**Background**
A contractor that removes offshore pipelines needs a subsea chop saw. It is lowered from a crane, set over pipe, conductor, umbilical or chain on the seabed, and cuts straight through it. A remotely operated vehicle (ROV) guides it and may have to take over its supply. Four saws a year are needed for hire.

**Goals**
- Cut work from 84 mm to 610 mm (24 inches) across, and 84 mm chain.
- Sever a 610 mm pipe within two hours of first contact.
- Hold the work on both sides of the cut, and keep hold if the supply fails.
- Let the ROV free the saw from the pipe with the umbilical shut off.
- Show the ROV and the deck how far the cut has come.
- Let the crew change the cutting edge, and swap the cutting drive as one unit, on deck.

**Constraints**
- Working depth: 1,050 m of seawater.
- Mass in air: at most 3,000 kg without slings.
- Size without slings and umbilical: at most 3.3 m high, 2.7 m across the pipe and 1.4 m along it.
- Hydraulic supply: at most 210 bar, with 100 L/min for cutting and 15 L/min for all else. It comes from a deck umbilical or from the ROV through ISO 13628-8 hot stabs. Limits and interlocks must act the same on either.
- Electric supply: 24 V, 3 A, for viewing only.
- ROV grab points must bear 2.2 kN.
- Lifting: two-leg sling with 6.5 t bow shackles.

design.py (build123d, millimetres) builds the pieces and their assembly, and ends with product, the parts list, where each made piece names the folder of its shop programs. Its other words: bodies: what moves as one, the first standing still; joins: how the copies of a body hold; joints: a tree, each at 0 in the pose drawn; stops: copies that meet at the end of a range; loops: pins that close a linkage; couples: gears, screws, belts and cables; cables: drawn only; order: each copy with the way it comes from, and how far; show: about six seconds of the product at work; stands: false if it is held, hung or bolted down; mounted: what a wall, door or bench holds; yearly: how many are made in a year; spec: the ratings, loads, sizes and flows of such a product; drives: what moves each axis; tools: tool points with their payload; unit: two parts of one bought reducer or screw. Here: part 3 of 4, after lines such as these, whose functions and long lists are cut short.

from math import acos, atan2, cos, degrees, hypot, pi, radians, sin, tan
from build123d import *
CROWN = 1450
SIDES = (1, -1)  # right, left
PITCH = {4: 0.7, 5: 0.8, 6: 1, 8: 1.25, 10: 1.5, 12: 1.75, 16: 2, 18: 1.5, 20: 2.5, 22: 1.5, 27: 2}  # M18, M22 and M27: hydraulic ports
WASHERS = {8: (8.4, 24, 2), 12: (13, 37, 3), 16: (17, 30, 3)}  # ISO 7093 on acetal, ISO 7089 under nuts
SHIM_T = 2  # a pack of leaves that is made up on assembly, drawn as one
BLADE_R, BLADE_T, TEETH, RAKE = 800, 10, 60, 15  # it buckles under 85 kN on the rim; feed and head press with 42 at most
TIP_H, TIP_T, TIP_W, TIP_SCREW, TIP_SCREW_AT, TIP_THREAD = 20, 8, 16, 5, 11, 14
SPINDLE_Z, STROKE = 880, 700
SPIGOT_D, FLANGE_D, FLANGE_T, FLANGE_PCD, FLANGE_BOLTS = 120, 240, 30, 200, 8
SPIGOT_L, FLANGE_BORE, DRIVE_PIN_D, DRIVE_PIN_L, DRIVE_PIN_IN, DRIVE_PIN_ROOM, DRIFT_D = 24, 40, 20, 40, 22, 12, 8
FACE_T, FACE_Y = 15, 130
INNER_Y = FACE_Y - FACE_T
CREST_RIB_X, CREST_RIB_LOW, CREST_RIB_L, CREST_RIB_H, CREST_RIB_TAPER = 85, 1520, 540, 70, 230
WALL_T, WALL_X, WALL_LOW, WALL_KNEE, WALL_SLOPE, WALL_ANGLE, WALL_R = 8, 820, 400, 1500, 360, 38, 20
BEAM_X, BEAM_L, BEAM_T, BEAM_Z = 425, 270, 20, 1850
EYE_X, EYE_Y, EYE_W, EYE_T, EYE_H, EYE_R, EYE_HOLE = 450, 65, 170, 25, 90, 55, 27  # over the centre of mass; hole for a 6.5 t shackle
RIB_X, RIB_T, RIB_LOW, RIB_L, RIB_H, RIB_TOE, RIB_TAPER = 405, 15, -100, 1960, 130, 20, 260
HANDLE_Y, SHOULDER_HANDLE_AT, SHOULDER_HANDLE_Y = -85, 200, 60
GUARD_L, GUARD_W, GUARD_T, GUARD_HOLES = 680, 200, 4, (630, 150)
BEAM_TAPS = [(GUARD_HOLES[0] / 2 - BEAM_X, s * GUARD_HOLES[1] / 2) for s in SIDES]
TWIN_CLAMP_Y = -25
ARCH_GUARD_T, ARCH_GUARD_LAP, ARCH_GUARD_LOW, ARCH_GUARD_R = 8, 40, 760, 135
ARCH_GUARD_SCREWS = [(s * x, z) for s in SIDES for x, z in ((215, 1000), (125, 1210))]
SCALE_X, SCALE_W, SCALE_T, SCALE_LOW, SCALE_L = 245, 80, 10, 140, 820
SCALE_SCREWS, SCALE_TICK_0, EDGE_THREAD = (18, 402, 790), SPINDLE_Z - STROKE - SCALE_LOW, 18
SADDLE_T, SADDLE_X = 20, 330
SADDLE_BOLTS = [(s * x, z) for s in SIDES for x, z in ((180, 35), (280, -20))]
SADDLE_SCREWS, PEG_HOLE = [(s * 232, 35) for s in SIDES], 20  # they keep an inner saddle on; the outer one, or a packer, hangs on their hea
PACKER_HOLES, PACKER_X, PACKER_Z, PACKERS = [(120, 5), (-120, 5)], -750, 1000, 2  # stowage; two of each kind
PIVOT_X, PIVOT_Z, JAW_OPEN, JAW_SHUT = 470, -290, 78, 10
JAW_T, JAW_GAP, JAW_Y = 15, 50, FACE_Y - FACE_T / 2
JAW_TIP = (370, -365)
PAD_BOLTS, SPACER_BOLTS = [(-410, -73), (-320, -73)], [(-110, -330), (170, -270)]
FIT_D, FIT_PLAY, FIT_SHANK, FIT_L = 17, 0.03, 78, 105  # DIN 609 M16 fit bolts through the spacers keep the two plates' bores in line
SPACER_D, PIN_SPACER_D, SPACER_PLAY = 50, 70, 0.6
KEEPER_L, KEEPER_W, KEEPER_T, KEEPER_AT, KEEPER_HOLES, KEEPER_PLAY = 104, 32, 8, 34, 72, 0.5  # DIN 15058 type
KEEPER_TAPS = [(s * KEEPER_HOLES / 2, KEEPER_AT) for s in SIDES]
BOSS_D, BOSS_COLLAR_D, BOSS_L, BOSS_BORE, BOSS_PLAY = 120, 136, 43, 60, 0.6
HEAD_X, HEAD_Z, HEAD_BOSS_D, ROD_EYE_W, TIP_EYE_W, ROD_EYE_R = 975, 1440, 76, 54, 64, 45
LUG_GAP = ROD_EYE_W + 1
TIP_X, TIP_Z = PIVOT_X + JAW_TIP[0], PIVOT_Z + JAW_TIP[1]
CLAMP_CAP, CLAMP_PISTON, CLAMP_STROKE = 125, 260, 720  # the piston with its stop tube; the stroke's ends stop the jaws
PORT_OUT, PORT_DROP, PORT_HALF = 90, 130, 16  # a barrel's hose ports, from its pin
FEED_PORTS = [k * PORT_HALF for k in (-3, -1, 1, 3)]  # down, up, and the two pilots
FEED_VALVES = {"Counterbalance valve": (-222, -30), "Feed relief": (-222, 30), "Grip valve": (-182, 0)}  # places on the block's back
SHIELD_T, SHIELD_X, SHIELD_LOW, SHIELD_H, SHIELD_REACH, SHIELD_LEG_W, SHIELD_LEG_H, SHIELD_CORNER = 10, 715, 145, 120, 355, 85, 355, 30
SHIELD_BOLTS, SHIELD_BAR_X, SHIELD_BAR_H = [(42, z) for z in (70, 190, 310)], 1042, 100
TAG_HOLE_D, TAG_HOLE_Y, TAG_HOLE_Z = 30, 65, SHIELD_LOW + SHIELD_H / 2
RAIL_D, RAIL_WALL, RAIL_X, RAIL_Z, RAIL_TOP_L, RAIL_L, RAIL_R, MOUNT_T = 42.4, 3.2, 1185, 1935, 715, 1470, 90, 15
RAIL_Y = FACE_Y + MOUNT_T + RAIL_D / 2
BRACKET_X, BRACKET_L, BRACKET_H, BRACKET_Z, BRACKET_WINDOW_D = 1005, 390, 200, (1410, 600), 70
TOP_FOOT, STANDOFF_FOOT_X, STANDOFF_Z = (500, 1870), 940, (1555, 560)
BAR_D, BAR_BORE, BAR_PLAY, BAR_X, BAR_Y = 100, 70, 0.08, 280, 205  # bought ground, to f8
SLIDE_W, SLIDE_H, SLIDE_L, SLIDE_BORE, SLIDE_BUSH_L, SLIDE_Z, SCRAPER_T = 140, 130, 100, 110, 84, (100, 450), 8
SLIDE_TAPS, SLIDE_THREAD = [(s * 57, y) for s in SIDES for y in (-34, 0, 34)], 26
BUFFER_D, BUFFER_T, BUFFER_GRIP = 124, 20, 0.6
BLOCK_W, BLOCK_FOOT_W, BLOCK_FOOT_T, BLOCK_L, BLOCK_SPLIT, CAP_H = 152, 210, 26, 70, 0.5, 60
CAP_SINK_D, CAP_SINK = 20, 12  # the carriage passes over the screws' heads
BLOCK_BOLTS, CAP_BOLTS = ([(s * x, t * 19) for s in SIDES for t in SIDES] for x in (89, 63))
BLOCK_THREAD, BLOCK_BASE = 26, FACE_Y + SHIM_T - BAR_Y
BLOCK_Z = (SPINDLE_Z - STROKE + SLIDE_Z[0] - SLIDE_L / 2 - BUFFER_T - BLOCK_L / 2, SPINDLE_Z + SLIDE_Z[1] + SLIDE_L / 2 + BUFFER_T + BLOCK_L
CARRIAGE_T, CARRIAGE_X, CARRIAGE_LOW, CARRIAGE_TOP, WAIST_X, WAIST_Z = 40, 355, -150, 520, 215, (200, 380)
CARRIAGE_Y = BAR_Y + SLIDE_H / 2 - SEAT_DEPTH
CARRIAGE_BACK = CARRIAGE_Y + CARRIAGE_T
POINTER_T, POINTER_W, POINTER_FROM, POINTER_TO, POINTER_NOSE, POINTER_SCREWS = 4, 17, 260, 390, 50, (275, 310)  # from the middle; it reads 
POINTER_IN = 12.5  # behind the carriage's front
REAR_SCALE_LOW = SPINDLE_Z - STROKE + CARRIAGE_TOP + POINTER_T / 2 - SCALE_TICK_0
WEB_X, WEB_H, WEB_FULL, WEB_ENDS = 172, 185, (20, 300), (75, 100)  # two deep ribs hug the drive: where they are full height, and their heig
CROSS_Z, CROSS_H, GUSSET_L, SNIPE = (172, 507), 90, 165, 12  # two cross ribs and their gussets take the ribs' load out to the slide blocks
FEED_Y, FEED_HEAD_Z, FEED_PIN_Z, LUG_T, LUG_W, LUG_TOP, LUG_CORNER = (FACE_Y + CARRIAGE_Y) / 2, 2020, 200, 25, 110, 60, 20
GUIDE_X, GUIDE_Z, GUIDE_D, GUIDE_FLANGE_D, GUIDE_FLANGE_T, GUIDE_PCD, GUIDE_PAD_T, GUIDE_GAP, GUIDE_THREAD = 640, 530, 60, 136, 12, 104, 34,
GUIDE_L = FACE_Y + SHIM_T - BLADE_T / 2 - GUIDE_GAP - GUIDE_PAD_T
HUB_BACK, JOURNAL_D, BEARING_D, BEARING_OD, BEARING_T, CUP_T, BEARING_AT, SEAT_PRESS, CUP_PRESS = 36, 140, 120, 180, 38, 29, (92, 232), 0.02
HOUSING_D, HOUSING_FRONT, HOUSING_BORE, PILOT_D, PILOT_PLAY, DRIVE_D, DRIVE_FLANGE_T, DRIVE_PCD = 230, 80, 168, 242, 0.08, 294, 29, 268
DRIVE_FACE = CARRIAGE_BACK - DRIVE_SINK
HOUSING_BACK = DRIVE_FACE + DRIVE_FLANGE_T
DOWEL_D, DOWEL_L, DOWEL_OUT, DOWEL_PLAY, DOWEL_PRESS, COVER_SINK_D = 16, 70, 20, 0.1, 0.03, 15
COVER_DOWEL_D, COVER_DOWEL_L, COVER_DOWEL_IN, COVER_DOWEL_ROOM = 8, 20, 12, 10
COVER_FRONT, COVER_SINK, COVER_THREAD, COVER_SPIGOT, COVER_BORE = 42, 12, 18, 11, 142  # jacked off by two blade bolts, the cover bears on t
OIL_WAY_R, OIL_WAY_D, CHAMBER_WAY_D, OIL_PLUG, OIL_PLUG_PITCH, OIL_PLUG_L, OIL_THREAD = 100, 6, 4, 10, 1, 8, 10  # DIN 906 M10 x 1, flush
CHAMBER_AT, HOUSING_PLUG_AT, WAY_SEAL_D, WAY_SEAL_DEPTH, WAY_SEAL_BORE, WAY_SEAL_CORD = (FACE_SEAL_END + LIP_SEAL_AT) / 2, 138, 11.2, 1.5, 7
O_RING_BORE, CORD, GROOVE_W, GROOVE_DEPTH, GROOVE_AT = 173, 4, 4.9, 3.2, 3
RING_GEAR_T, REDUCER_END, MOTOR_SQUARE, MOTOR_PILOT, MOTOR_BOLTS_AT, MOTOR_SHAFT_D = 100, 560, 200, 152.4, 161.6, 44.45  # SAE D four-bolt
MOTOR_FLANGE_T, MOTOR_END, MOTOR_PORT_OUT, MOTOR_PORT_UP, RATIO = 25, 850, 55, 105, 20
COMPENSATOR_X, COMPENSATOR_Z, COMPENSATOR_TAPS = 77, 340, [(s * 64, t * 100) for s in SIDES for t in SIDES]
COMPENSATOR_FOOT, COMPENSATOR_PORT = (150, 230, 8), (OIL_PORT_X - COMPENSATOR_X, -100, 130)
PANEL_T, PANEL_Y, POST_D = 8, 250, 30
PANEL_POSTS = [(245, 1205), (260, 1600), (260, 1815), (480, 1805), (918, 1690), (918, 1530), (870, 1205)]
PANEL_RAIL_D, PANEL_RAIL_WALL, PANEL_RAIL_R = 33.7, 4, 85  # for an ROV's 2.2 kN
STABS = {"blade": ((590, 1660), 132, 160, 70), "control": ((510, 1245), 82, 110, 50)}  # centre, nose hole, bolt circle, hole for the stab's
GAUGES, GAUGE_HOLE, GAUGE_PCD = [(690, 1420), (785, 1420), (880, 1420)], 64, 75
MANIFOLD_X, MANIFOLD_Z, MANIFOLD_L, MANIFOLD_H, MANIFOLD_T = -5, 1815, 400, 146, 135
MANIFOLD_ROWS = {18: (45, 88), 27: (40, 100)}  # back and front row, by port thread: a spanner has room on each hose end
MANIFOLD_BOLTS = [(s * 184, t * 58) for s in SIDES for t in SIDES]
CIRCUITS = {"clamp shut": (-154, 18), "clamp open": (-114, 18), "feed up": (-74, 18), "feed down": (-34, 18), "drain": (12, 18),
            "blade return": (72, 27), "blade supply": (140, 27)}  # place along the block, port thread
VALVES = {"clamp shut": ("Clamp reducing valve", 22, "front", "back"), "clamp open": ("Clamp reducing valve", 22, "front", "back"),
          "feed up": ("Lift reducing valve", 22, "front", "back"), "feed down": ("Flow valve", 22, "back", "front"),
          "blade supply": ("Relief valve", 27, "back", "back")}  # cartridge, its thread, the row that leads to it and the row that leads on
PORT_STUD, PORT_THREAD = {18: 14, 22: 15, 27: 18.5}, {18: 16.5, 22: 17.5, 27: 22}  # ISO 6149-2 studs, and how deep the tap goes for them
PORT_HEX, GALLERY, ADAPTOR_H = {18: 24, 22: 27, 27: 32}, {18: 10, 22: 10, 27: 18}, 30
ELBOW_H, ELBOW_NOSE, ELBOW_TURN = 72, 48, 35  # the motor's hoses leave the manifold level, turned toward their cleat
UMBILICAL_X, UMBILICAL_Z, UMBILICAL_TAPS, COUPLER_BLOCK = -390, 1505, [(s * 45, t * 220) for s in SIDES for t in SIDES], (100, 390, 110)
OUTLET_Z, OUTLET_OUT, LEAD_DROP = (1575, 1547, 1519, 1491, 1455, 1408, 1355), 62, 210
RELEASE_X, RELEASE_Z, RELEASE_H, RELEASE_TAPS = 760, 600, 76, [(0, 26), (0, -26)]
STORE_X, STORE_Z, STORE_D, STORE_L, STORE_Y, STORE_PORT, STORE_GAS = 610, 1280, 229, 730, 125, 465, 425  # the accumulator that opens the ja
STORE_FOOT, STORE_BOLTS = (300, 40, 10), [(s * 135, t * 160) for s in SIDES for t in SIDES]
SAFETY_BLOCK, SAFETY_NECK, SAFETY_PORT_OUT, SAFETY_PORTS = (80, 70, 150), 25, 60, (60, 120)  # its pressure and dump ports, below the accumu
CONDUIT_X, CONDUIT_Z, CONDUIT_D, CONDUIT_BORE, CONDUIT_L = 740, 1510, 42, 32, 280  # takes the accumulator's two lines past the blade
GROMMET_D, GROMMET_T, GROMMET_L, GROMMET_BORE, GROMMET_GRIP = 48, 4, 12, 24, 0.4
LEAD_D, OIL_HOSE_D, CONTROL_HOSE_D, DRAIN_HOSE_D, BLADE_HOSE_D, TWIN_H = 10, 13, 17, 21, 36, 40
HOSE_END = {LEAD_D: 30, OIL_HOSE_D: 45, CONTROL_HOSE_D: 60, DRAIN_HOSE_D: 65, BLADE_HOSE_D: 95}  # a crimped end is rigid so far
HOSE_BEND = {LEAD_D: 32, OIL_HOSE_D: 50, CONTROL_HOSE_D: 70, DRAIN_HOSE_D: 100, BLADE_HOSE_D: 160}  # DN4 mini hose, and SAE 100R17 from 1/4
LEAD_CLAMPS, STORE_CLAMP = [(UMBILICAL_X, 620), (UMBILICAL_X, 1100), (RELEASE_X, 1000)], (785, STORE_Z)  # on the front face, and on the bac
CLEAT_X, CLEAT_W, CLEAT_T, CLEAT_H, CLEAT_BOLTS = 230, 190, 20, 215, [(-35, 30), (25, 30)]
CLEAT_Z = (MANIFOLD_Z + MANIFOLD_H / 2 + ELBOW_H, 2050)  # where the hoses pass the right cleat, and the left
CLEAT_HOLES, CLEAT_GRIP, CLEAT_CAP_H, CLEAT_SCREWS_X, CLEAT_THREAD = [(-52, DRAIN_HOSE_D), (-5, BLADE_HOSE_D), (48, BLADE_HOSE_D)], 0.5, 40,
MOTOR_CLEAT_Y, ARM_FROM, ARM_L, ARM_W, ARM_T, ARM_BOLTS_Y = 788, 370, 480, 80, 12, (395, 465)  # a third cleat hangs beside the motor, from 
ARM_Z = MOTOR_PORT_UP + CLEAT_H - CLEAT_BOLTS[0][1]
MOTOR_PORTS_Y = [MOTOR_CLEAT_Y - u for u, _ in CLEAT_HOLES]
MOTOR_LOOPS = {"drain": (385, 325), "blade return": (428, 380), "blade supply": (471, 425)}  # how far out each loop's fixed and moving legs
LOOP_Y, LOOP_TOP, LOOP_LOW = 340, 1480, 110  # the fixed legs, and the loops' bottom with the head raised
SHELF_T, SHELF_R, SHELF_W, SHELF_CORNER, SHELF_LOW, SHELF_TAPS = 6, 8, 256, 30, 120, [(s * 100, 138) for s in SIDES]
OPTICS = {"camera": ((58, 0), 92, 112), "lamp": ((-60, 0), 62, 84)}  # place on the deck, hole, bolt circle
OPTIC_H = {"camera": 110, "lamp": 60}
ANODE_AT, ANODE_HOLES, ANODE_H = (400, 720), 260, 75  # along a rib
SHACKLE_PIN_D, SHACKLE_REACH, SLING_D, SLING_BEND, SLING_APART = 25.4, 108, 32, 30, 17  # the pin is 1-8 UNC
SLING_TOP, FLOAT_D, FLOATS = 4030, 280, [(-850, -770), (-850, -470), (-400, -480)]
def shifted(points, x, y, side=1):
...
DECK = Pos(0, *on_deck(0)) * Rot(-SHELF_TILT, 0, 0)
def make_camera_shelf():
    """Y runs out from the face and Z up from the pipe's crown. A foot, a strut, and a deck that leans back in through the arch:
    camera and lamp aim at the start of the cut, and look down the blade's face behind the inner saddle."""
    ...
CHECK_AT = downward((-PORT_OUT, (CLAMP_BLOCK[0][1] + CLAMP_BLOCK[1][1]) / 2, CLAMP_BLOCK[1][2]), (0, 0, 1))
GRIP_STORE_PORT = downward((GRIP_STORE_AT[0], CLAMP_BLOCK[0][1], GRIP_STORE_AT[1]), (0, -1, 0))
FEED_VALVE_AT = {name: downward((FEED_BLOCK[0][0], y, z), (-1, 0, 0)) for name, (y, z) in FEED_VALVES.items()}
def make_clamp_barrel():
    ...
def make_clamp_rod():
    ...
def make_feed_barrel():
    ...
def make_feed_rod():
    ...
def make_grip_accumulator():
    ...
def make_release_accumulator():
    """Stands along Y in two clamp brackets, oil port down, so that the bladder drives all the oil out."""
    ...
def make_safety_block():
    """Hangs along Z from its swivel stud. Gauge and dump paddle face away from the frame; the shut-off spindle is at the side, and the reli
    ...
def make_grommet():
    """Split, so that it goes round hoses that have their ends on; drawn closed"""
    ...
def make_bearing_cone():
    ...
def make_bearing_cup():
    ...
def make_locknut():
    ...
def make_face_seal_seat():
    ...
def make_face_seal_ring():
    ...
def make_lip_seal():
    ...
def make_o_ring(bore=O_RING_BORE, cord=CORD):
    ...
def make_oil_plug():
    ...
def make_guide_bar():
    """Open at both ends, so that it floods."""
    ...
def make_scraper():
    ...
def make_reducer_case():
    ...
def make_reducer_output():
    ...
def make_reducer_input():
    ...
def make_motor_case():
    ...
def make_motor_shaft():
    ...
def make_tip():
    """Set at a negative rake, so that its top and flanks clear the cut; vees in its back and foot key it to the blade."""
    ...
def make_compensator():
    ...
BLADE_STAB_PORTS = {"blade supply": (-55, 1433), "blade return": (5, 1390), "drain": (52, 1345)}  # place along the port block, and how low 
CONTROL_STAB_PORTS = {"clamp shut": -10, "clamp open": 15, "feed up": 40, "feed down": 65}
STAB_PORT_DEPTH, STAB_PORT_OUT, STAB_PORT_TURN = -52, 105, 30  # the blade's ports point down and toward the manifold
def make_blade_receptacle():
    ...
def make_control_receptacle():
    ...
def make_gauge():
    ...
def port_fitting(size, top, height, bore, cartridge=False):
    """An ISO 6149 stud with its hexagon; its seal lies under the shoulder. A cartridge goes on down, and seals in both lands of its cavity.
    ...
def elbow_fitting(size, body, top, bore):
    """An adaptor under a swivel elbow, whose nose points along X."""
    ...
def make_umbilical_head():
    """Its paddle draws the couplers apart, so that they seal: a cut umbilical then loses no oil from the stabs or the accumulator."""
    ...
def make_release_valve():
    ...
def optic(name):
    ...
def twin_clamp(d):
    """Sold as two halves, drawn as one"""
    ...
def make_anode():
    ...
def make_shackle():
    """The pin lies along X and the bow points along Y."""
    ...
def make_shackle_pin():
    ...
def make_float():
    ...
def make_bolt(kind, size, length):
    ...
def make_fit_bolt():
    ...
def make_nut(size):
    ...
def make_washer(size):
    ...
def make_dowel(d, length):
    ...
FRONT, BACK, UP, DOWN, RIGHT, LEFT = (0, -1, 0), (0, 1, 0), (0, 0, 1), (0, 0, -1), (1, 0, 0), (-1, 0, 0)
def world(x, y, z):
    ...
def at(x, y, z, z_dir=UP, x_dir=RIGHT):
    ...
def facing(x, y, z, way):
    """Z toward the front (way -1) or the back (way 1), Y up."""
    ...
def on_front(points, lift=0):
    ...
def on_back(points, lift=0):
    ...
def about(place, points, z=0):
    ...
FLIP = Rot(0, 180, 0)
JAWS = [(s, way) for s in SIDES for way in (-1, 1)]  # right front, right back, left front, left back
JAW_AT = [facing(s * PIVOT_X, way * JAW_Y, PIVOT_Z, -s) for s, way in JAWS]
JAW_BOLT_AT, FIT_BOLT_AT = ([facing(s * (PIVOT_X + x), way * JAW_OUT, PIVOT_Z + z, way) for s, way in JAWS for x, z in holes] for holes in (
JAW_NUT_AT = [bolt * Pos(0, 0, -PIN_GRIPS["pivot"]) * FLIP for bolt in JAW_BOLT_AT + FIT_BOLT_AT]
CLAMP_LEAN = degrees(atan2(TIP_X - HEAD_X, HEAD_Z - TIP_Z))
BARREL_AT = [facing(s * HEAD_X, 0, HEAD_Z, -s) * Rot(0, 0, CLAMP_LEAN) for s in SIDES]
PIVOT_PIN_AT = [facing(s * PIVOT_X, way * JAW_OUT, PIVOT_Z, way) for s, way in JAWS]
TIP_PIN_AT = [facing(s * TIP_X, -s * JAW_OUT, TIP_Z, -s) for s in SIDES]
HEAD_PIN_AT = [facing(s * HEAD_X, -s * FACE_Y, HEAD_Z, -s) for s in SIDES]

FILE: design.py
FEED_EYES = [at(0, FEED_Y, FEED_HEAD_Z, RIGHT, DOWN), at(0, FEED_Y, SPINDLE_Z + FEED_PIN_Z, RIGHT, UP)]
FEED_BARREL_AT = at(0, FEED_Y, FEED_HEAD_Z, LEFT, FRONT)
FEED_PIN_AT = [eye * Pos(0, 0, LUG_GAP / 2 + LUG_T) for eye in FEED_EYES]
PIN_AT = PIVOT_PIN_AT + TIP_PIN_AT + HEAD_PIN_AT + FEED_PIN_AT
WALL_AT = [at(s * WALL_X, 0, WALL_LOW, (-s, 0, 0), UP) for s in SIDES]
CONDUIT_AT = facing(CONDUIT_X, 0, CONDUIT_Z - BOSS_PLAY / 2, 1)  # it lies on the bottom of its holes while it is welded
SHOULDER = Pos(WALL_KNEE - WALL_LOW, 0, 0) * Rot(0, -WALL_ANGLE, 0)
RIB_AT = [at(s * RIB_X + RIB_T / 2, FACE_Y, RIB_LOW, LEFT, UP) for s in SIDES]
ANODE_PLACES = [at(s * (RIB_X + RIB_T / 2), FACE_Y + ANODE_H, RIB_LOW + x, (s, 0, 0), UP) for s in SIDES for x in ANODE_AT]
BLOCK_AT = [facing(s * BAR_X, BAR_Y, z, 1) for z in BLOCK_Z for s in SIDES]
SLIDE_AT = [facing(s * BAR_X, BAR_Y, SPINDLE_Z + z, 1) for z in SLIDE_Z for s in SIDES]
GUIDE_AT = [facing(s * GUIDE_X, way * (FACE_Y + SHIM_T), GUIDE_Z, way) for way in (-1, 1) for s in SIDES]
AXIS = facing(0, 0, SPINDLE_Z, 1)
BLADE_AT = facing(0, 0, SPINDLE_Z, -1)
BEARING_PLACES = [AXIS * Pos(0, 0, BEARING_AT[0]), AXIS * Pos(0, 0, NUT_AT) * FLIP]
PANEL_AT = facing(0, -PANEL_Y, 0, -1)
MANIFOLD_AT = facing(MANIFOLD_X, -FACE_Y, MANIFOLD_Z, -1)
SHELF_AT = at(0, -FACE_Y, 0, UP, LEFT)
OPTIC_AT = {name: SHELF_AT * DECK * Pos(*place) for name, (place, _, _) in OPTICS.items()}
COMPENSATOR_AT = [AXIS * Pos(s * COMPENSATOR_X, COMPENSATOR_Z, CARRIAGE_BACK) * Rot(0, 0, turn) for s, turn in zip(SIDES, (0, 180))]  # the reducer's, and the motor case's
SAFETY_AT = at(STORE_X, FACE_Y + STORE_Y, STORE_Z - STORE_PORT, DOWN)
ARM_AT = at(WEB_X + RIB_T / 2, ARM_FROM, SPINDLE_Z + ARM_Z, RIGHT, DOWN)
CLEAT_AT = [facing(s * CLEAT_X, FACE_Y + CLEAT_T * (s > 0), z - CLEAT_H, -s) for s, z in zip(SIDES, CLEAT_Z)]
CLEAT_AT.append(at(WEB_X + RIB_T / 2 + ARM_T, MOTOR_CLEAT_Y, SPINDLE_Z + MOTOR_PORT_UP + CLEAT_H, RIGHT, FRONT))
CLEAT_WASHER_AT = on_back(CLEAT_TAPS, CLEAT_T) + about(CLEAT_AT[2], CLEAT_BOLTS, CLEAT_T)
SCALE_AT = on_front([(s * SCALE_X, SCALE_LOW) for s in SIDES]) + on_back([(-RIB_X, REAR_SCALE_LOW)], RIB_H)
SCALE_WASHER_AT = [strip * Pos(0, z, SCALE_T) for strip in SCALE_AT for z in SCALE_SCREWS]
POINTER_AT = at(0, CARRIAGE_Y + POINTER_IN, SPINDLE_Z + CARRIAGE_TOP, UP, LEFT)
PACKER_AT = [at(PACKER_X, FACE_Y + k * SADDLE_T, PACKER_Z, BACK, UP) for k in range(2 * PACKERS)]
CLAMP_AT = [at(s * BEAM_X, TWIN_CLAMP_Y, BEAM_Z + BEAM_T) for s in SIDES]
LEAD_CLAMP_AT = [at(x, -FACE_Y, z, FRONT, UP) for x, z in LEAD_CLAMPS]
LEAD_CLAMP_AT.append(LEAD_CLAMP_AT[-1] * Pos(0, 0, TWIN_H))  # the release valve's four lines lie in two layers
STORE_CLAMP_AT = at(STORE_CLAMP[0], FACE_Y, STORE_CLAMP[1], BACK, UP)
EYE_Z = BEAM_Z + BEAM_T + EYE_H
SLING_LEAN = degrees(atan2(EYE_X, SLING_TOP - EYE_Z))
SHACKLE_AT = [at(s * EYE_X, EYE_Y, EYE_Z, RIGHT, BACK) * Rot(-s * SLING_LEAN, 0, 0) for s in SIDES]
SLING_L = hypot(EYE_X, SLING_TOP - EYE_Z) - SHACKLE_REACH
SLING_AT = [shackle * Pos(0, SHACKLE_REACH, 0) * Rot(0, 0, s * degrees(SLING_APART / SLING_L)) * Rot(0, 90, 0) for s, shackle in zip(SIDES, SHACKLE_AT)]


TAPPINGS = [("clamp shut", "upper cross"), ("clamp open", "upper cross"), ("blade supply", "upper cross"), ("clamp shut", "end"), ("drain", "end"), ("drain", "upper cross"),
            ("drain", "lower cross")]
ELBOW_WAY = (*turned_by((0, 1), -ELBOW_TURN), 0)
ELBOW_SIZES = {"Large elbow": (27, 36, 26, 17), "Drain valve": (18, 26, 16, 0)}

def fitting_in(circuit, where, size):
    """What is screwed into a port of the manifold."""
    if where == "valve":
        return VALVES[circuit][0]
    if (circuit, where) == ("drain", "top front"):
        return "Vent valve"
    if circuit in MOTOR_LOOPS and where == "top back":
        return "Drain valve" if circuit == "drain" else "Large elbow"
    spare = where == "top front" and circuit in ("feed up", "blade return")
    used = (circuit, where) in TAPPINGS or where.startswith(("top", "bottom")) and not spare
    return f"{'Small' if size == 18 else 'Large'} {'adaptor' if used else 'plug'}"


IN_MANIFOLD, ELBOW_AT = {}, {}
for circuit, where, size, point, way, _ in manifold_ports():
    fitting, place = fitting_in(circuit, where, size), MANIFOLD_AT * downward(point, way)
    if fitting in ELBOW_SIZES:
        place = ELBOW_AT[circuit] = Plane(place.position, x_dir=ELBOW_WAY, z_dir=UP).location
    IN_MANIFOLD.setdefault(fitting, []).append(place)
FITTINGS = {**IN_MANIFOLD, "Check valve": [barrel * CHECK_AT for barrel in BARREL_AT], **{name: [FEED_BARREL_AT * place] for name, place in FEED_VALVE_AT.items()}}
FITTING_SIZES = {"Small adaptor": (18, 16, ADAPTOR_H, 9), "Large adaptor": (27, 26, ADAPTOR_H, 17), "Small plug": (18, 16, 13, 0), "Large plug": (27, 24, 13, 0),
                 "Vent valve": (18, 18, ADAPTOR_H, 0), "Check valve": (22, 22, 30, 0, True), "Relief valve": (27, 26, 60, 0, True),
                 **{name: (22, 22, 60, 0, True) for name in ("Clamp reducing valve", "Lift reducing valve", "Flow valve", *FEED_VALVES)}, **ELBOW_SIZES}

# Screws by their job: standard, size, length, places. All are A4-80; those without a locknut go in with locking compound
SCREWS = {
    "Saddle bolt": ("ISO4017", 20, 55, on_front(SADDLE_BOLTS, SADDLE_T) + on_back(SADDLE_BOLTS, SADDLE_T)),
    "Saddle screw": ("ISO4762", 12, 35, on_front(SADDLE_SCREWS) + on_back(SADDLE_SCREWS)),
    "Jaw bolt": ("ISO4017", 16, 110, JAW_BOLT_AT),
    "Keeper bolt": ("ISO4017", 10, 20, [p for pin in PIN_AT for p in about(pin, KEEPER_TAPS, KEEPER_T)]),
    "Block bolt": ("ISO4762", 12, 40, on_back(BLOCK_TAPS, SHIM_T + BLOCK_FOOT_T)),
    "Cap bolt": ("ISO4762", 12, 70, [p for block in BLOCK_AT for p in about(block, CAP_BOLTS, CAP_H - CAP_SINK)]),
    "Slide bolt": ("ISO4762", 12, 60, [p for slide in SLIDE_AT for p in about(slide, SLIDE_TAPS, CARRIAGE_BACK - BAR_Y)]),
    "Pointer screw": ("ISO4017", 8, 20, [POINTER_AT * Pos(x, 0, POINTER_T) for x in POINTER_SCREWS]),
    "Cover screw": ("ISO4762", 8, 40, about(AXIS * FLIP, COVER_HOLES, -COVER_FRONT - COVER_SINK)),
    "Reducer bolt": ("ISO4762", 12, 120, about(AXIS, REDUCER_BOLTS, HOUSING_BACK + RING_GEAR_T)),
    "Module bolt": ("ISO4762", 12, 150, about(AXIS, MODULE_BOLTS, HOUSING_BACK + RING_GEAR_T)),
    "Motor bolt": ("ISO4762", 20, 50, about(AXIS, MOTOR_HOLES, REDUCER_END + MOTOR_FLANGE_T)),
    "Blade bolt": ("ISO4017", 20, 65, about(BLADE_AT, FLANGE_HOLES, BLADE_T / 2 + FLANGE_T)),
    "Tip screw": ("ISO10642", TIP_SCREW, 20, [BLADE_AT * place for place in tooth_places()]),
    "Guide bolt": ("ISO4017", 10, 25, [p for guide in GUIDE_AT for p in about(guide, GUIDE_HOLES, GUIDE_FLANGE_T)]),
    "Pad screw": ("ISO4762", 12, 120, [guide * Pos(0, 0, GUIDE_FLANGE_T) for guide in GUIDE_AT]),
    "Guard bolt": ("ISO4017", 12, 25, on_front(SHIELD_TAPS, SHIELD_T) + on_back(SHIELD_TAPS, SHIELD_T)),
    "Rail bolt": ("ISO4017", 12, 30, on_front(LEFT_RAIL_TAPS, MOUNT_T) + on_back(RIGHT_RAIL_TAPS, MOUNT_T)),
    "Top screw": ("ISO4017", 8, 20, [at(s * (BEAM_X + x), y, BEAM_Z + BEAM_T + GUARD_T) for s in SIDES for x, y in BEAM_TAPS]),
    "Clamp screw": ("ISO4762", 8, 55, [clamp * Pos(0, 0, TWIN_H) for clamp in CLAMP_AT + LEAD_CLAMP_AT[:2] + [STORE_CLAMP_AT]]),
    "Stack screw": ("ISO4762", 8, 90, [LEAD_CLAMP_AT[-1] * Pos(0, 0, TWIN_H)]),
    "Arch screw": ("ISO4762", 6, 25, on_front(ARCH_GUARD_SCREWS)),
    "Scale screw": ("ISO4017", 8, 25, [washer * Pos(0, 0, WASHERS[8][2]) for washer in SCALE_WASHER_AT]),
    "Packer bolt": ("ISO4017", 12, 100, on_back(PACKER_TAPS, len(PACKER_AT) * SADDLE_T)),
    "Accumulator bolt": ("ISO4017", 12, 25, on_back(STORE_TAPS, STORE_FOOT[2])),
    "Arm bolt": ("ISO4017", 12, 25, about(ARM_AT, ARM_HOLES, ARM_T)),
    "Cleat bolt": ("ISO4017", 12, 35, [washer * Pos(0, 0, WASHERS[12][2]) for washer in CLEAT_WASHER_AT]),
    "Cleat screw": ("ISO4762", 8, 60, [cleat * Plane((x, CLEAT_H + CLEAT_CAP_H, CLEAT_T / 2), z_dir=(0, 1, 0)).location for cleat in CLEAT_AT for x in CLEAT_SCREWS_X]),
    "Anode bolt": ("ISO4017", 12, 20, [anode * Pos(s * ANODE_HOLES / 2, 0, 5) for anode in ANODE_PLACES for s in SIDES]),
    "Compensator screw": ("ISO4762", 8, 20, [p for unit in COMPENSATOR_AT for p in about(unit, COMPENSATOR_TAPS, COMPENSATOR_FOOT[2])]),
    "Manifold bolt": ("ISO4762", 12, 150, about(MANIFOLD_AT, MANIFOLD_BOLTS, MANIFOLD_T)),
    "Umbilical bolt": ("ISO4017", 12, 25, on_front(shifted(UMBILICAL_TAPS, UMBILICAL_X, UMBILICAL_Z), 10)),
    "Valve screw": ("ISO4762", 8, 90, on_front(shifted(RELEASE_TAPS, RELEASE_X, RELEASE_Z), RELEASE_H)),
    "Panel bolt": ("ISO4762", 12, 140, about(PANEL_AT, PANEL_POSTS, PANEL_T)),
    "Receptacle screw": ("ISO4017", 8, 20, about(PANEL_AT, [p for name, (centre, *_) in STABS.items() for p in shifted(STAB_HOLES[name], *centre)], PANEL_T)),
    "Gauge screw": ("ISO4762", 4, 12, about(PANEL_AT, GAUGE_TAPS, PANEL_T + 3)),
    "Shelf bolt": ("ISO4017", 12, 20, on_front(SHELF_TAPS, SHELF_T)),
    "Camera screw": ("ISO4762", 6, 12, [p for name in OPTICS for p in about(OPTIC_AT[name], OPTIC_HOLES[name], 6)]),
}


def placed(piece, places):
    return [place * piece for place in places]


def screws(name):
    return placed(make_bolt(*SCREWS[name][:3]), SCREWS[name][3])


def fittings(name):
    return placed((elbow_fitting if name in ELBOW_SIZES else port_fitting)(*FITTING_SIZES[name]), FITTINGS[name])


if __name__ == "__main__":
    assembly = Compound(children=[
        facing(0, -INNER_Y, 0, -1) * make_front_face(),  # Front face-1
        facing(0, FACE_Y, 0, -1) * make_back_face(),  # Back face-1
        *placed(make_side_wall(), WALL_AT),  # Side wall
        CONDUIT_AT * make_conduit(),  # Conduit-1
        *placed(make_grommet(), [CONDUIT_AT * turn * Pos(0, 0, CONDUIT_L / 2) for turn in (FLIP, Location())]),  # Grommet
        *placed(make_eye_beam(), [at(s * BEAM_X, 0, BEAM_Z, UP, (s, 0, 0)) for s in SIDES]),  # Eye beam
        *placed(make_lifting_eye(), [facing(s * EYE_X, EYE_Y + EYE_T / 2, EYE_Z, -1) for s in SIDES]),  # Lifting eye
        *placed(make_eye_cheek(), [facing(s * EYE_X, EYE_Y + way * EYE_T / 2, EYE_Z, way) for s, way in JAWS]),  # Eye cheek
        *placed(make_frame_rib(), RIB_AT),  # Frame rib
        *placed(make_crest_rib(), [at(s * CREST_RIB_X + RIB_T / 2, FACE_Y, CREST_RIB_LOW, LEFT, UP) for s in SIDES]),  # Crest rib
        *placed(make_pivot_boss(), [facing(s * PIVOT_X, way * JAW_Y, PIVOT_Z, way) for s, way in JAWS]),  # Pivot boss
        *placed(make_head_boss(), [facing(s * HEAD_X, way * LUG_GAP / 2, HEAD_Z, way) for s, way in JAWS]),  # Head boss
        *placed(make_feed_lug(), [eye * Pos(0, 0, z) for eye in FEED_EYES for z in (LUG_GAP / 2, -LUG_GAP / 2 - LUG_T)]),  # Feed lug
        *placed(make_grab_handle(), [facing(-BEAM_X - 20, HANDLE_Y, BEAM_Z + BEAM_T, -1)] + [wall * SHOULDER * Pos(SHOULDER_HANDLE_AT, s * SHOULDER_HANDLE_Y, 0) * Rot(-90, 0, 0) for s, wall in zip(SIDES, WALL_AT)]),  # Grab handle
        at(0, 0, BEAM_Z + BEAM_T) * make_top_guard(),  # Top guard-1
        facing(0, ARCH_GUARD_T - INNER_Y, 0, -1) * make_arch_guard(),  # Arch guard-1
        *placed(make_scale_strip(), SCALE_AT),  # Scale strip
        *placed(make_washer(8), SCALE_WASHER_AT),  # Scale washer
        *placed(make_saddle(), [facing(0, way * FACE_Y, 0, way) for way in (-1, 1)]),  # Saddle
        *placed(make_inner_saddle(), [facing(0, way * (INNER_Y - SADDLE_T), 0, way) for way in (-1, 1)]),  # Inner saddle
        *placed(make_packer(), PACKER_AT[:PACKERS]),  # Packer
        *placed(make_chain_packer(), PACKER_AT[PACKERS:]),  # Chain packer
        *placed(make_guard_cheek(), [facing(s * SHIELD_X, way * (FACE_Y + SHIELD_T * (way == s)), SHIELD_LOW, -s) for s, way in JAWS]),  # Guard cheek
        *placed(make_guard_bar(), [at(s * SHIELD_BAR_X, 0, TAG_HOLE_Z, (s, 0, 0), BACK) for s in SIDES]),  # Guard bar
        *placed(make_side_rail(), [facing(s * RAIL_X, s * RAIL_Y, RAIL_Z, -s) for s in SIDES]),  # Side rail
        *placed(make_rail_bracket(), on_front([(-BRACKET_X, z) for z in BRACKET_Z])),  # Rail bracket
        *placed(make_rail_foot(), on_back([TOP_FOOT]) + [at(STANDOFF_FOOT_X, FACE_Y, z, BACK, DOWN) for z in STANDOFF_Z] + on_front([(-TOP_FOOT[0], TOP_FOOT[1])])),  # Rail foot
        *placed(make_rail_standoff(), [at(RAIL_X, RAIL_Y, z - MOUNT_T / 2) for z in STANDOFF_Z]),  # Rail standoff
        *placed(make_pivot_bush(), [jaw * turn * Pos(0, 0, BOSS_L / 2) for jaw in JAW_AT for turn in (Location(), FLIP)]),  # Pivot bush
        *placed(make_jaw_plate(), [jaw * Pos(0, 0, z) for jaw in JAW_AT for z in (JAW_GAP / 2, -JAW_GAP / 2 - JAW_T)]),  # Jaw plate
        *placed(make_grip_pad(), JAW_AT),  # Grip pad
        *placed(make_jaw_spacer(), [p for jaw in JAW_AT for p in about(jaw, SPACER_BOLTS, -JAW_GAP / 2)]),  # Jaw spacer
        *placed(make_fit_bolt(), FIT_BOLT_AT),  # Fit bolt
        *placed(make_washer(16), JAW_NUT_AT),  # Jaw washer
        *placed(make_nut(16), [place * Pos(0, 0, WASHERS[16][2]) for place in JAW_NUT_AT]),  # Jaw nut
        *placed(make_pin_spacer(), [facing(s * TIP_X, way * (y + SPACER_PLAY / 2), TIP_Z, way) for s, way in JAWS for y in (JAW_Y - JAW_GAP / 2, JAW_Y - JAW_GAP * 1.5 - JAW_T)]),  # Pin spacer
        *placed(make_pivot_pin(), PIVOT_PIN_AT),  # Pivot pin
        *placed(make_tip_pin(), TIP_PIN_AT),  # Tip pin
        *placed(make_head_pin(), HEAD_PIN_AT),  # Head pin
        *placed(make_feed_pin(), FEED_PIN_AT),  # Feed pin
        *placed(make_keeper(), [pin * Pos(0, KEEPER_AT, 0) for pin in PIN_AT]),  # Keeper
        *placed(make_clamp_barrel(), BARREL_AT),  # Clamp barrel
        *placed(make_clamp_rod(), [facing(s * TIP_X, 0, TIP_Z, -s) * Rot(0, 0, CLAMP_LEAN) for s in SIDES]),  # Clamp rod
        *placed(make_grip_accumulator(), [barrel * GRIP_STORE_PORT for barrel in BARREL_AT]),  # Grip accumulator
        *placed(make_guide_bar(), [at(s * BAR_X, BAR_Y, BLOCK_Z[0] - BLOCK_L / 2) for s in SIDES]),  # Guide bar
        *placed(make_block_shim(), [block * Pos(0, 0, BLOCK_BASE - SHIM_T) for block in BLOCK_AT]),  # Block shim
        *placed(make_bar_block(), BLOCK_AT),  # Bar block
        *placed(make_bar_cap(), BLOCK_AT),  # Bar cap
        *placed(make_buffer(), [at(s * BAR_X, BAR_Y, z) for z in (BLOCK_Z[0] + BLOCK_L / 2, BLOCK_Z[1] - BLOCK_L / 2 - BUFFER_T) for s in SIDES]),  # Buffer
        *placed(make_slide_block(), SLIDE_AT),  # Slide block
        *placed(make_slide_bush(), [slide * Rot(-90, 0, 0) for slide in SLIDE_AT]),  # Slide bush
        *placed(make_scraper(), [slide * Rot(a, 0, 0) * Pos(0, 0, SLIDE_BUSH_L / 2) for slide in SLIDE_AT for a in (-90, 90)]),  # Scraper
        AXIS * Pos(0, 0, CARRIAGE_Y) * make_carriage_plate(),  # Carriage plate-1
        *placed(make_carriage_rib(), [at(s * WEB_X + RIB_T / 2, CARRIAGE_BACK, SPINDLE_Z, LEFT, UP) for s in SIDES]),  # Carriage rib
        *placed(make_cross_rib(), [at(0, CARRIAGE_BACK, SPINDLE_Z + z - RIB_T / 2) for z in CROSS_Z]),  # Cross rib
        *placed(make_carriage_gusset(), [at(s * (WEB_X + RIB_T / 2), CARRIAGE_BACK, SPINDLE_Z + z - s * RIB_T / 2, (0, 0, s), (s, 0, 0)) for s in SIDES for z in CROSS_Z]),  # Carriage gusset
        ARM_AT * make_cleat_arm(),  # Cleat arm-1
        POINTER_AT * make_pointer(),  # Pointer-1
        AXIS * Pos(*MODULE_DOWEL, DRIVE_FACE - DOWEL_OUT) * make_dowel(DOWEL_D, DOWEL_L),  # Module dowel-1
        FEED_BARREL_AT * make_feed_barrel(),  # Feed barrel-1
        at(0, FEED_Y, SPINDLE_Z + FEED_PIN_Z, LEFT, FRONT) * make_feed_rod(),  # Feed rod-1
        AXIS * make_housing(),  # Housing-1
        AXIS * make_seal_cover(),  # Seal cover-1
        AXIS * Pos(*COVER_DOWEL, HOUSING_FRONT + COVER_DOWEL_IN - COVER_DOWEL_L) * make_dowel(COVER_DOWEL_D, COVER_DOWEL_L),  # Cover dowel-1
        AXIS * make_spindle(),  # Spindle-1
        *placed(make_bearing_cone(), BEARING_PLACES),  # Bearing cone
        *placed(make_bearing_cup(), BEARING_PLACES),  # Bearing cup
        AXIS * Pos(0, 0, NUT_AT) * make_locknut(),  # Locknut-1
        AXIS * make_face_seal_seat(),  # Face seal seat-1
        AXIS * make_face_seal_ring(),  # Face seal ring-1
        AXIS * make_lip_seal(),  # Lip seal-1
        *placed(make_o_ring(), [AXIS * Pos(0, 0, z) for z in (GROOVE_Z + GROOVE_W / 2, HOUSING_BACK - GROOVE_AT - GROOVE_W / 2, REDUCER_END - GROOVE_DEPTH / 2)]),  # O-ring
        AXIS * Pos(0, OIL_WAY_R, HOUSING_FRONT - WAY_SEAL_DEPTH / 2) * make_o_ring(WAY_SEAL_BORE, WAY_SEAL_CORD),  # Way seal-1
        *placed(make_oil_plug(), [AXIS * plug for along in (CHAMBER_AT, HOUSING_PLUG_AT) for plug in oil_plugs(along)]),  # Oil plug
        AXIS * make_reducer_case(),  # Reducer case-1
        AXIS * make_reducer_output(),  # Reducer output-1
        AXIS * make_reducer_input(),  # Reducer input-1
        AXIS * make_motor_case(),  # Motor case-1
        AXIS * make_motor_shaft(),  # Motor shaft-1
        *placed(make_compensator(), COMPENSATOR_AT),  # Compensator
        BLADE_AT * make_blade(),  # Blade-1
        *placed(make_tip(), SCREWS["Tip screw"][3]),  # Tip
        BLADE_AT * Pos(0, 0, BLADE_T / 2) * make_blade_flange(),  # Blade flange-1
        *placed(make_dowel(DRIVE_PIN_D, DRIVE_PIN_L), about(AXIS, DRIVE_PINS, BLADE_T / 2 + DRIVE_PIN_IN - DRIVE_PIN_L)),  # Drive pin
        *placed(make_guide_shim(), [guide * Pos(0, 0, -SHIM_T) for guide in GUIDE_AT]),  # Guide shim
        *placed(make_guide_post(), GUIDE_AT),  # Guide post
        *placed(make_guide_pad(), [guide * Pos(0, 0, -GUIDE_L) for guide in GUIDE_AT]),  # Guide pad
        PANEL_AT * make_rov_panel(),  # ROV panel-1
        PANEL_AT * Pos(0, 0, -PANEL_RAIL_D / 2) * make_panel_rail(),  # Panel rail-1
        *placed(make_panel_post(), on_front(PANEL_POSTS)),  # Panel post
        PANEL_AT * Pos(*STABS["blade"][0]) * make_blade_receptacle(),  # Blade receptacle-1
        PANEL_AT * Pos(*STABS["control"][0]) * make_control_receptacle(),  # Control receptacle-1
        *placed(make_gauge(), about(PANEL_AT, GAUGES, PANEL_T)),  # Gauge
        MANIFOLD_AT * make_manifold(),  # Manifold-1
        *fittings("Small adaptor"),  # Small adaptor
        *fittings("Large adaptor"),  # Large adaptor
        *fittings("Large elbow"),  # Large elbow
        *fittings("Small plug"),  # Small plug
        *fittings("Large plug"),  # Large plug
        *fittings("Clamp reducing valve"),  # Clamp reducing valve
        *fittings("Lift reducing valve"),  # Lift reducing valve
        *fittings("Flow valve"),  # Flow valve
        *fittings("Relief valve"),  # Relief valve
        *fittings("Vent valve"),  # Vent valve
        *fittings("Drain valve"),  # Drain valve
        *fittings("Check valve"),  # Check valve
        *fittings("Counterbalance valve"),  # Counterbalance valve
        *fittings("Feed relief"),  # Feed relief
        *fittings("Grip valve"),  # Grip valve
        facing(UMBILICAL_X, -FACE_Y, UMBILICAL_Z, -1) * make_umbilical_head(),  # Umbilical head-1
        facing(RELEASE_X, -FACE_Y, RELEASE_Z, -1) * make_release_valve(),  # Release valve-1
        facing(STORE_X, FACE_Y, STORE_Z, 1) * make_release_accumulator(),  # Release accumulator-1
        SAFETY_AT * make_safety_block(),  # Safety block-1
        *placed(make_hose_cleat(), CLEAT_AT),  # Hose cleat
        *placed(make_cleat_cap(), [cleat * Pos(0, CLEAT_H, 0) for cleat in CLEAT_AT]),  # Cleat cap
        *placed(make_washer(12), CLEAT_WASHER_AT),  # Cleat washer
        *placed(twin_clamp(CONTROL_HOSE_D), CLAMP_AT),  # Twin clamp
        *placed(twin_clamp(LEAD_D), LEAD_CLAMP_AT + [STORE_CLAMP_AT]),  # Lead clamp
        SHELF_AT * make_camera_shelf(),  # Camera shelf-1

        OPTIC_AT["camera"] * optic("camera"),  # Camera-1
        OPTIC_AT["lamp"] * optic("lamp"),  # Lamp-1
        *placed(make_anode(), ANODE_PLACES),  # Anode
        *placed(make_shackle(), SHACKLE_AT),  # Shackle
        *placed(make_shackle_pin(), [shackle * Pos(41.5, 0, 0) * Rot(0, 90, 0) for shackle in SHACKLE_AT]),  # Shackle pin
        *placed(make_float(), [Pos(x, y, FLOAT_D / 2) for x, y in FLOATS]),  # Float
        *screws("Saddle bolt"),  # Saddle bolt
        *screws("Saddle screw"),  # Saddle screw
        *screws("Jaw bolt"),  # Jaw bolt
        *screws("Keeper bolt"),  # Keeper bolt
        *screws("Block bolt"),  # Block bolt
        *screws("Cap bolt"),  # Cap bolt
        *screws("Slide bolt"),  # Slide bolt
        *screws("Pointer screw"),  # Pointer screw
        *screws("Cover screw"),  # Cover screw
        *screws("Reducer bolt"),  # Reducer bolt
        *screws("Module bolt"),  # Module bolt
        *screws("Motor bolt"),  # Motor bolt
        *screws("Blade bolt"),  # Blade bolt
        *screws("Tip screw"),  # Tip screw
        *screws("Guide bolt"),  # Guide bolt
        *screws("Pad screw"),  # Pad screw
        *screws("Guard bolt"),  # Guard bolt
        *screws("Rail bolt"),  # Rail bolt
        *screws("Top screw"),  # Top screw
        *screws("Clamp screw"),  # Clamp screw
        *screws("Stack screw"),  # Stack screw
        *screws("Arch screw"),  # Arch screw
        *screws("Scale screw"),  # Scale screw
        *screws("Packer bolt"),  # Packer bolt
        *screws("Accumulator bolt"),  # Accumulator bolt
        *screws("Arm bolt"),  # Arm bolt
        *screws("Cleat bolt"),  # Cleat bolt
        *screws("Cleat screw"),  # Cleat screw
        *screws("Anode bolt"),  # Anode bolt
        *screws("Compensator screw"),  # Compensator screw
        *screws("Manifold bolt"),  # Manifold bolt
        *screws("Umbilical bolt"),  # Umbilical bolt
        *screws("Valve screw"),  # Valve screw
        *screws("Panel bolt"),  # Panel bolt
        *screws("Receptacle screw"),  # Receptacle screw
        *screws("Gauge screw"),  # Gauge screw
        *screws("Shelf bolt"),  # Shelf bolt
        *screws("Camera screw"),  # Camera screw
    ])


# ---------------------------------------------------------------- product

def copies(name, *numbers):
    return [f"{name}-{n}" for n in numbers]


def span(name, first, last):
    return copies(name, *range(first, last + 1))


def every(name):
    return span(name, 1, len(SCREWS[name][3] if name in SCREWS else FITTINGS[name]))


def made(material, finish, *names):
    return {name: {"folder": name.lower().replace(" ", "_"), "material": material, "finish": finish} for name in names}


def bought(title, grams, finish, material="stainless steel 316", **more):
    return {"bought": title, "grams": grams, "finish": finish, "material": material, **more}


def thread(male, d, pitch, start, end):
    return {"male": male, "d": d, "pitch": pitch, "from": list(start), "to": list(end)}


def port_thread(place, size):
    return thread(False, size, PITCH[size], *([round(v, 1) for v in (place * Pos(0, 0, z)).position] for z in (0, -PORT_THREAD[size])))


def stud(size):
    return thread(True, size, PITCH[size], (0, 0, 0), (0, 0, -PORT_STUD[size]))


def put(names, way=None, travel=None, **more):
    return {"put": [names] if isinstance(names, str) else names, **({"from": list(way), "travel": travel} if way else {}), **more}


def rounded(way):
    return tuple(round(v, 4) + 0 for v in way)


def screw_in(name, *numbers, clear=2):
    """One step for each way that the screws of that name come from."""
    _, _, length, places = SCREWS[name]
    ways = {}
    for n in numbers or range(1, len(places) + 1):
        ways.setdefault(rounded(Plane(places[n - 1]).z_dir), []).append(f"{name}-{n}")
    return [put(names, way, length + clear) for way, names in ways.items()]


def fit_ports():
    ways = {}
    for name, places in IN_MANIFOLD.items():
        for n, place in enumerate(places, 1):
            ways.setdefault(tuple(round(v) for v in Plane(place).z_dir), []).append(f"{name}-{n}")
    return [put(names, way, 80) for way, names in ways.items()]


def pin_in(name, number, travel):
    """A pin, then its keeper and bolts. number counts through all pins."""
    plane = Plane(PIN_AT[number - 1])
    way, side = ([round(v) for v in d] for d in (plane.z_dir, plane.y_dir))
    return [put(name, way, travel), put(f"Keeper-{number}", side, 15), *screw_in("Keeper bolt", 2 * number - 1, 2 * number)]


def jaw_nuts(name, n):
    return [copy for first in (0, len(JAW_BOLT_AT)) for copy in span(name, first + 2 * n - 1, first + 2 * n)]


def jaw_steps(n):
    side, way = JAWS[n - 1]
    return [{"group": f"jaw {n}", "steps": [
        put(f"Jaw plate-{2 * n}"), put([f"Grip pad-{n}", *copies("Jaw spacer", 2 * n - 1, 2 * n)], (0, -side, 0), 80), put(f"Jaw plate-{2 * n - 1}", (0, -side, 0), 60),
        put(span("Fit bolt", 2 * n - 1, 2 * n), (0, way, 0), FIT_L + 2), *screw_in("Jaw bolt", 2 * n - 1, 2 * n),
        *[put(jaw_nuts(name, n), (0, -way, 0), 35) for name in ("Jaw washer", "Jaw nut")]]},
        put(f"@jaw {n}", DOWN, 600), *pin_in(f"Pivot pin-{n}", n, 100)]


def clamp_steps(n):
    out, barrel = (SIDES[n - 1], 0, 0), Plane(BARREL_AT[n - 1])
    return [{"group": f"cylinder {n}", "steps": [put([f"Clamp barrel-{n}", f"Clamp rod-{n}"]), put(f"Check valve-{n}", rounded(barrel.z_dir), 80), put(f"Grip accumulator-{n}", rounded(-barrel.y_dir), 320)]},
            put(f"@cylinder {n}", out, 300), *pin_in(f"Head pin-{n}", 6 + n, 270),
            put(span("Pin spacer", 4 * n - 3, 4 * n), DOWN, 150), *pin_in(f"Tip pin-{n}", 4 + n, 350),
            {"group": f"guard {n}", "steps": [put(f"Guard bar-{n}"), put(f"Guard cheek-{2 * n - 1}", FRONT, 20), put(f"Guard cheek-{2 * n}", BACK, 20)]}, put(f"@guard {n}", out, 400)]


def slide_steps(n):
    return {"group": f"slide {n}", "steps": [put(f"Slide block-{n}"), put(f"Slide bush-{n}", UP, 100), put(f"Scraper-{2 * n - 1}", UP, 15), put(f"Scraper-{2 * n}", DOWN, 15)]}


def bar_steps(n):
    """The slides go onto their bar first, so that it lines them up while they are screwed to the plate."""
    return {"group": f"bar {n}", "steps": [put(f"Guide bar-{n}"), put(f"@slide {n}", UP, 560), put(f"@slide {n + 2}", UP, 210), put(f"Buffer-{n}", DOWN, 100), put(f"Buffer-{n + 2}", UP, 100)]}


def guide_steps(n):
    way = -1 if n < 3 else 1
    return [{"group": f"guide {n}", "steps": [put(f"Guide post-{n}"), put(f"Guide pad-{n}", (0, -way, 0), 20), *screw_in("Pad screw", n), put(f"Guide shim-{n}", (0, -way, 0), 140)]}, put(f"@guide {n}", (0, way, 0), 140)]


def jaw_copies(n):
    """The two jaws of a side with their pins: 1 right, 2 left."""
    return (span("Jaw plate", 4 * n - 3, 4 * n) + span("Grip pad", 2 * n - 1, 2 * n) + span("Jaw spacer", 4 * n - 3, 4 * n) + span("Pin spacer", 4 * n - 3, 4 * n)
            + span("Jaw bolt", 4 * n - 3, 4 * n) + span("Fit bolt", 4 * n - 3, 4 * n) + span("Pivot pin", 2 * n - 1, 2 * n) + [f"Tip pin-{n}"]
            + [copy for name in ("Jaw washer", "Jaw nut") for jaw in (2 * n - 1, 2 * n) for copy in jaw_nuts(name, jaw)]
            + copies("Keeper", 2 * n - 1, 2 * n, 4 + n) + span("Keeper bolt", 4 * n - 3, 4 * n) + span("Keeper bolt", 7 + 2 * n, 8 + 2 * n))


def clamp_length(angle):
    x, z = turned_by(JAW_TIP, angle)
    return hypot(PIVOT_X + x - HEAD_X, PIVOT_Z + z - HEAD_Z)


YELLOW, PALE, RED, STEEL = "#f4ec14 paint", "#f8f4a4 paint", "#dc2410 paint", "stainless"
S355, S316, BRONZE = "structural steel S355", "stainless steel 316", "phosphor bronze"
CLAMP_CYLINDER = f"hydraulic cylinder 80/50 x {CLAMP_STROKE} with stop tube and valve block, 210 bar, subsea"
FEED_CYLINDER = "hydraulic cylinder 80/45 x 710 with valve block, 210 bar, subsea"
REDUCER, MOTOR = "two-stage planetary reducer 20:1, 9 kN m, hollow output JIS D 2001 100x38x2.5", "axial piston motor 160 cm3, SAE D, 350 bar, with case drain"
BEARING, FACE_SEAL = "taper roller bearing 32024 X, 120 x 180 x 38", "metal face seal 140 x 176"
FITTING_NAMES = {"Small adaptor": "hose adaptor M18x1.5 to JIC 37", "Large adaptor": "hose adaptor M27x2 to JIC 37", "Small plug": "port plug M18x1.5", "Large plug": "port plug M27x2",
                 "Large elbow": "hose adaptor M27x2 with swivel elbow, JIC 37",
                 "Drain valve": "back-pressure valve M18x1.5 with swivel elbow, 10 L/min, opens at 1 bar over the sea, no reverse flow",
                 "Clamp reducing valve": "reducing and relieving cartridge M22x1.5 with reverse check, 20 L/min, set to 140 bar",
                 "Lift reducing valve": "reducing and relieving cartridge M22x1.5 with reverse check, 20 L/min, set to 90 bar",
                 "Flow valve": "pressure-compensated flow cartridge M22x1.5 with reverse check, 0.02 to 3 L/min",
                 "Relief valve": "relief and anti-cavitation cartridge M27x2, 120 L/min, 210 bar", "Vent valve": "sea vent check M18x1.5, opens at 3 bar",
                 "Check valve": "pilot-operated check cartridge M22x1.5, 3:1, 20 L/min, with thermal relief at 170 bar",
                 "Counterbalance valve": "self-piloted counterbalance cartridge M22x1.5 with reverse check, set to 25 bar",
                 "Feed relief": "relief and unloading cartridge M22x1.5, set to 90 bar, unloads at 200 bar on its pilot",
                 "Grip valve": "pilot-operated 2/2 cartridge M22x1.5 with reverse check, shut under 100 bar on its pilot"}


def run(d, finish, corners, last_body="frame", radius=None):
    """A line along straights and bends of a little over three diameters. A corner's fourth number is its own radius."""
    points = [Vector(world(*c[:3])) for c in corners]
    stations = [(points[0], points[1] - points[0])]
    for before, point, after, own in zip(points, points[1:], points[2:], corners[1:]):
        start, middle, end = corner(before, point, after, own[3] if len(own) > 3 else radius or 3.15 * d)
        stations += [(start, point - before), (end, after - point)]
    stations.append((points[-1], points[-1] - points[-2]))
    apart = [station for station, last in zip(stations, [None] + stations) if not last or (station[0] - last[0]).length > 0.5]
    return {"d": d, "finish": finish, "through": [[last_body, [round(v, 1) for v in p], [round(v, 3) for v in way.normalized()]] for p, way in apart]}


def hose(d, corners, body="frame"):
    return run(d, WRAP, corners, body, HOSE_BEND[d])


def spanning(first, second):
    """Two runs joined by a free span."""
    return {**first, "through": first["through"] + second["through"]}


def port(circuit, end, row):
    x, size = CIRCUITS[circuit]
    return MANIFOLD_X + x, -FACE_Y - MANIFOLD_ROWS[size][row], MANIFOLD_Z + end * (MANIFOLD_H / 2 + ADAPTOR_H)


def tapping(circuit, where):
    """The way out of one of the manifold's tappings, with room for a first bend."""
    point, way = next(p[3:5] for p in manifold_ports() if p[:2] == (circuit, where))
    return [local(MANIFOLD_AT * downward(point, way), 0, 0, ADAPTOR_H + out) for out in (0, HOSE_END[LEAD_D] + HOSE_BEND[LEAD_D])]


def mouth(circuit, end):
    if end > 0 and circuit in ELBOW_AT:
        return [round(v, 1) for v in world(*local(ELBOW_AT[circuit], ELBOW_NOSE - 3, 0, ELBOW_H))]
    x, y, z = port(circuit, end, 0)
    return world(x, y, z - 3 * end)


def level(point, z):
    return point[0], point[1], z


def local(place, *point):
    x, y, z = (place * Pos(*point)).position
    return x, y, z - CROWN


def supply_hoses():
    """From the umbilical and from the hot stabs into the manifold's underside."""
    hoses = []
    for circuit, z in zip(CIRCUITS, OUTLET_Z):
        end = port(circuit, -1, 0)
        hoses.append(hose(HOSE_D[circuit], [(UMBILICAL_X + OUTLET_OUT, end[1], z), level(end, z), end]))
    for circuit, (u, low) in BLADE_STAB_PORTS.items():
        (x, y, z), end = local(PANEL_AT * Pos(*STABS["blade"][0]) * Rot(0, 0, -STAB_PORT_TURN), u, -STAB_PORT_OUT, STAB_PORT_DEPTH), port(circuit, -1, 1)
        hoses.append(hose(HOSE_D[circuit], [(x, y, z), (x - (z - low) * tan(radians(STAB_PORT_TURN)), y, low), level(end, low), end]))
    for circuit, v in CONTROL_STAB_PORTS.items():
        (x, y, z), end = local(PANEL_AT * Pos(*STABS["control"][0]), -80, v, STAB_PORT_DEPTH), port(circuit, -1, 1)
        hoses.append(hose(HOSE_D[circuit], [(x, y, z), (x - 100, y, z), level(end, z), end]))
    return hoses


def motor_hoses():
    """From their elbows through the right cleat, down beside the carriage, and up again through its cleat into the motor's side.
    The loops roll on 200 or more, clear of the crimped ends, and hang beside the pipe at full feed."""
    hoses, z, top = [], CLEAT_Z[0], SPINDLE_Z + MOTOR_PORT_UP
    for (circuit, (fixed, moving)), (u, d), y in zip(MOTOR_LOOPS.items(), CLEAT_HOLES, MOTOR_PORTS_Y):
        start, x, half = local(ELBOW_AT[circuit], ELBOW_NOSE, 0, ELBOW_H), CLEAT_X + u, hypot(fixed - moving, y - LOOP_Y) / 2
        hanging = hose(d, [start, (x, start[1] + (x - start[0]) / tan(radians(ELBOW_TURN)), z), (x, LOOP_Y, z), (fixed, LOOP_Y, LOOP_TOP), (fixed, LOOP_Y, LOOP_LOW, half),
                           ((fixed + moving) / 2, (LOOP_Y + y) / 2, LOOP_LOW)])
        hoses.append(spanning(hanging, hose(d, [(moving, y, top - HOSE_BEND[d]), (moving, y, top), (MOTOR_PORT_OUT, y, top)], "carriage")))
    return hoses


def feed_hoses():
    """Down, up, and the pilots from blade and clamps: through the left cleat, and fanned out behind it to the feed barrel's block."""
    z, low, (first, second, third) = CLEAT_Z[1], 1992, [-CLEAT_X - x for x, _ in CLEAT_HOLES]
    down, up, blade, grip = port("feed down", 1, 0), port("feed up", 1, 0), port("blade supply", 1, 1), tapping("clamp shut", "end")
    ways = [(CONTROL_HOSE_D, [down, level(down, z), (first, 60, z)]), (CONTROL_HOSE_D, [up, level(up, z), (second, 60, z)]),
            (LEAD_D, [blade, level(blade, low), (blade[0], -100, low), (third + 6, -100, low), (third + 6, 80, z)]),
            (LEAD_D, [*grip, level(grip[1], low - 40), (third - 8, 80, z)])]
    hoses = []
    for (d, way), x, turn in zip(ways, FEED_PORTS, (230, 320, 385, 425)):
        end = (x, FEED_Y + PORT_OUT, FEED_HEAD_Z - PORT_DROP)
        line = hose(d, [*way, (way[-1][0], turn, z), level(end, z), end])
        line["through"][-1][0] = "feed barrel"
        hoses.append(line)
    return hoses


def clamp_hoses():
    """The right pair crosses over the feed's and the motor's hoses."""
    hoses, low = [], BEAM_Z + BEAM_T + TWIN_H / 2
    for s, side, barrel, row, tops in zip(SIDES, ("right", "left"), BARREL_AT, (1, 0), ((2100, 2080), (2050, 2050))):
        for circuit, half, top in zip(("clamp shut", "clamp open"), (PORT_HALF, -PORT_HALF), tops):
            start, y, d = port(circuit, 1, row), TWIN_CLAMP_Y + s * half, HOSE_D[circuit]
            fixed = hose(d, [start, level(start, top), (s * 335, y, top), (s * 335, y, low), (s * 680, y, low), (s * 790, y, low - 150)])
            hoses.append(spanning(fixed, hose(d, [local(barrel, -PORT_OUT, rise - PORT_DROP, -half) for rise in (HOSE_END[d], 0)], f"{side} barrel")))
    return hoses


def to_panel(circuit, layer, y):
    """From a tapping on the manifold's front, over the panel's corner and in behind it; the four lines lie one above the other."""
    start, top, x = tapping(circuit, "upper cross"), 1920 + 15 * layer, 215 + 13 * layer
    return [*start, level(start[1], top), (x, start[1][1], top), (x, y, top)]


def gauge_lines():
    """Blade and feed pressure come from the manifold; the clamp line's comes by way of the release valve."""
    stem, feed, up, top = 50 - PANEL_Y - PANEL_T, port("feed down", 1, 1), (RELEASE_X + PORT_HALF, -FACE_Y - TWIN_H / 2), 2008
    behind = stem + HOSE_END[LEAD_D] + HOSE_BEND[LEAD_D]
    blade = to_panel("blade supply", 0, behind)
    ways = [blade + [(GAUGES[0][0], *blade[-1][1:])], [feed, level(feed, top), (GAUGES[1][0], behind, top)], [(*up, RELEASE_Z + 55), (*up, 1260), (GAUGES[2][0], behind, 1340)]]
    return [hose(LEAD_D, [*way, (x, behind, z), (x, stem, z)]) for way, (x, z) in zip(ways, GAUGES)]


def release_lines():
    """Both clamp lines and the accumulator's meet at the paddle valve. The safety block's dump, and a short line with the reducing valves' spill, go to the drain."""
    inner, outer, valve, lines = -FACE_Y - TWIN_H / 2, -FACE_Y - 1.5 * TWIN_H, RELEASE_Z + 55, []
    for circuit, layer, down, x in (("clamp open", 2, 822, RELEASE_X - PORT_HALF), ("clamp shut", 3, 842, RELEASE_X + PORT_HALF)):
        way = to_panel(circuit, layer, outer)
        lines.append([*way, (down, *way[-1][1:]), (down, outer, 1330), (x, outer, 1200), (x, outer, valve)])
    out, dump, x = CONDUIT_L / 2 + GROMMET_T + HOSE_BEND[LEAD_D] + 10, to_panel("drain", 1, outer), RELEASE_X - PORT_HALF
    onward = ([(x, inner, 1400), (x, inner, valve)], [(CONDUIT_X, *dump[-1][1:]), *dump[::-1]])
    for s, along, way in zip((-1, 1), SAFETY_PORTS, onward):
        start, up, z = local(SAFETY_AT, SAFETY_PORT_OUT, 0, along), STORE_CLAMP[0] + s * PORT_HALF, CONDUIT_Z + s * 6
        lines.append([start, (up, *start[1:]), (up, -inner, 950), (up, -inner, 1380), (CONDUIT_X, out + 10 * (s + 1), z), (CONDUIT_X, -out, z), *way])
    spill, drain = tapping("drain", "end"), tapping("drain", "lower cross")
    return [hose(LEAD_D, way) for way in lines + [[*spill, (spill[1][0], *drain[1][1:]), *drain[::-1]]]]


def camera_leads():
    leads, low = [], -FACE_Y - TWIN_H / 2
    for s, name, rise in zip((-1, 1), OPTICS, (195, 225)):
        start, turn, x = local(OPTIC_AT[name], 0, 0, OPTIC_H[name] + 20), local(OPTIC_AT[name], 0, 0, rise), UMBILICAL_X + s * PORT_HALF
        leads.append(hose(LEAD_D, [start, turn, (x, low, turn[2] + 40), (x, low, UMBILICAL_Z - LEAD_DROP)]))
    return leads
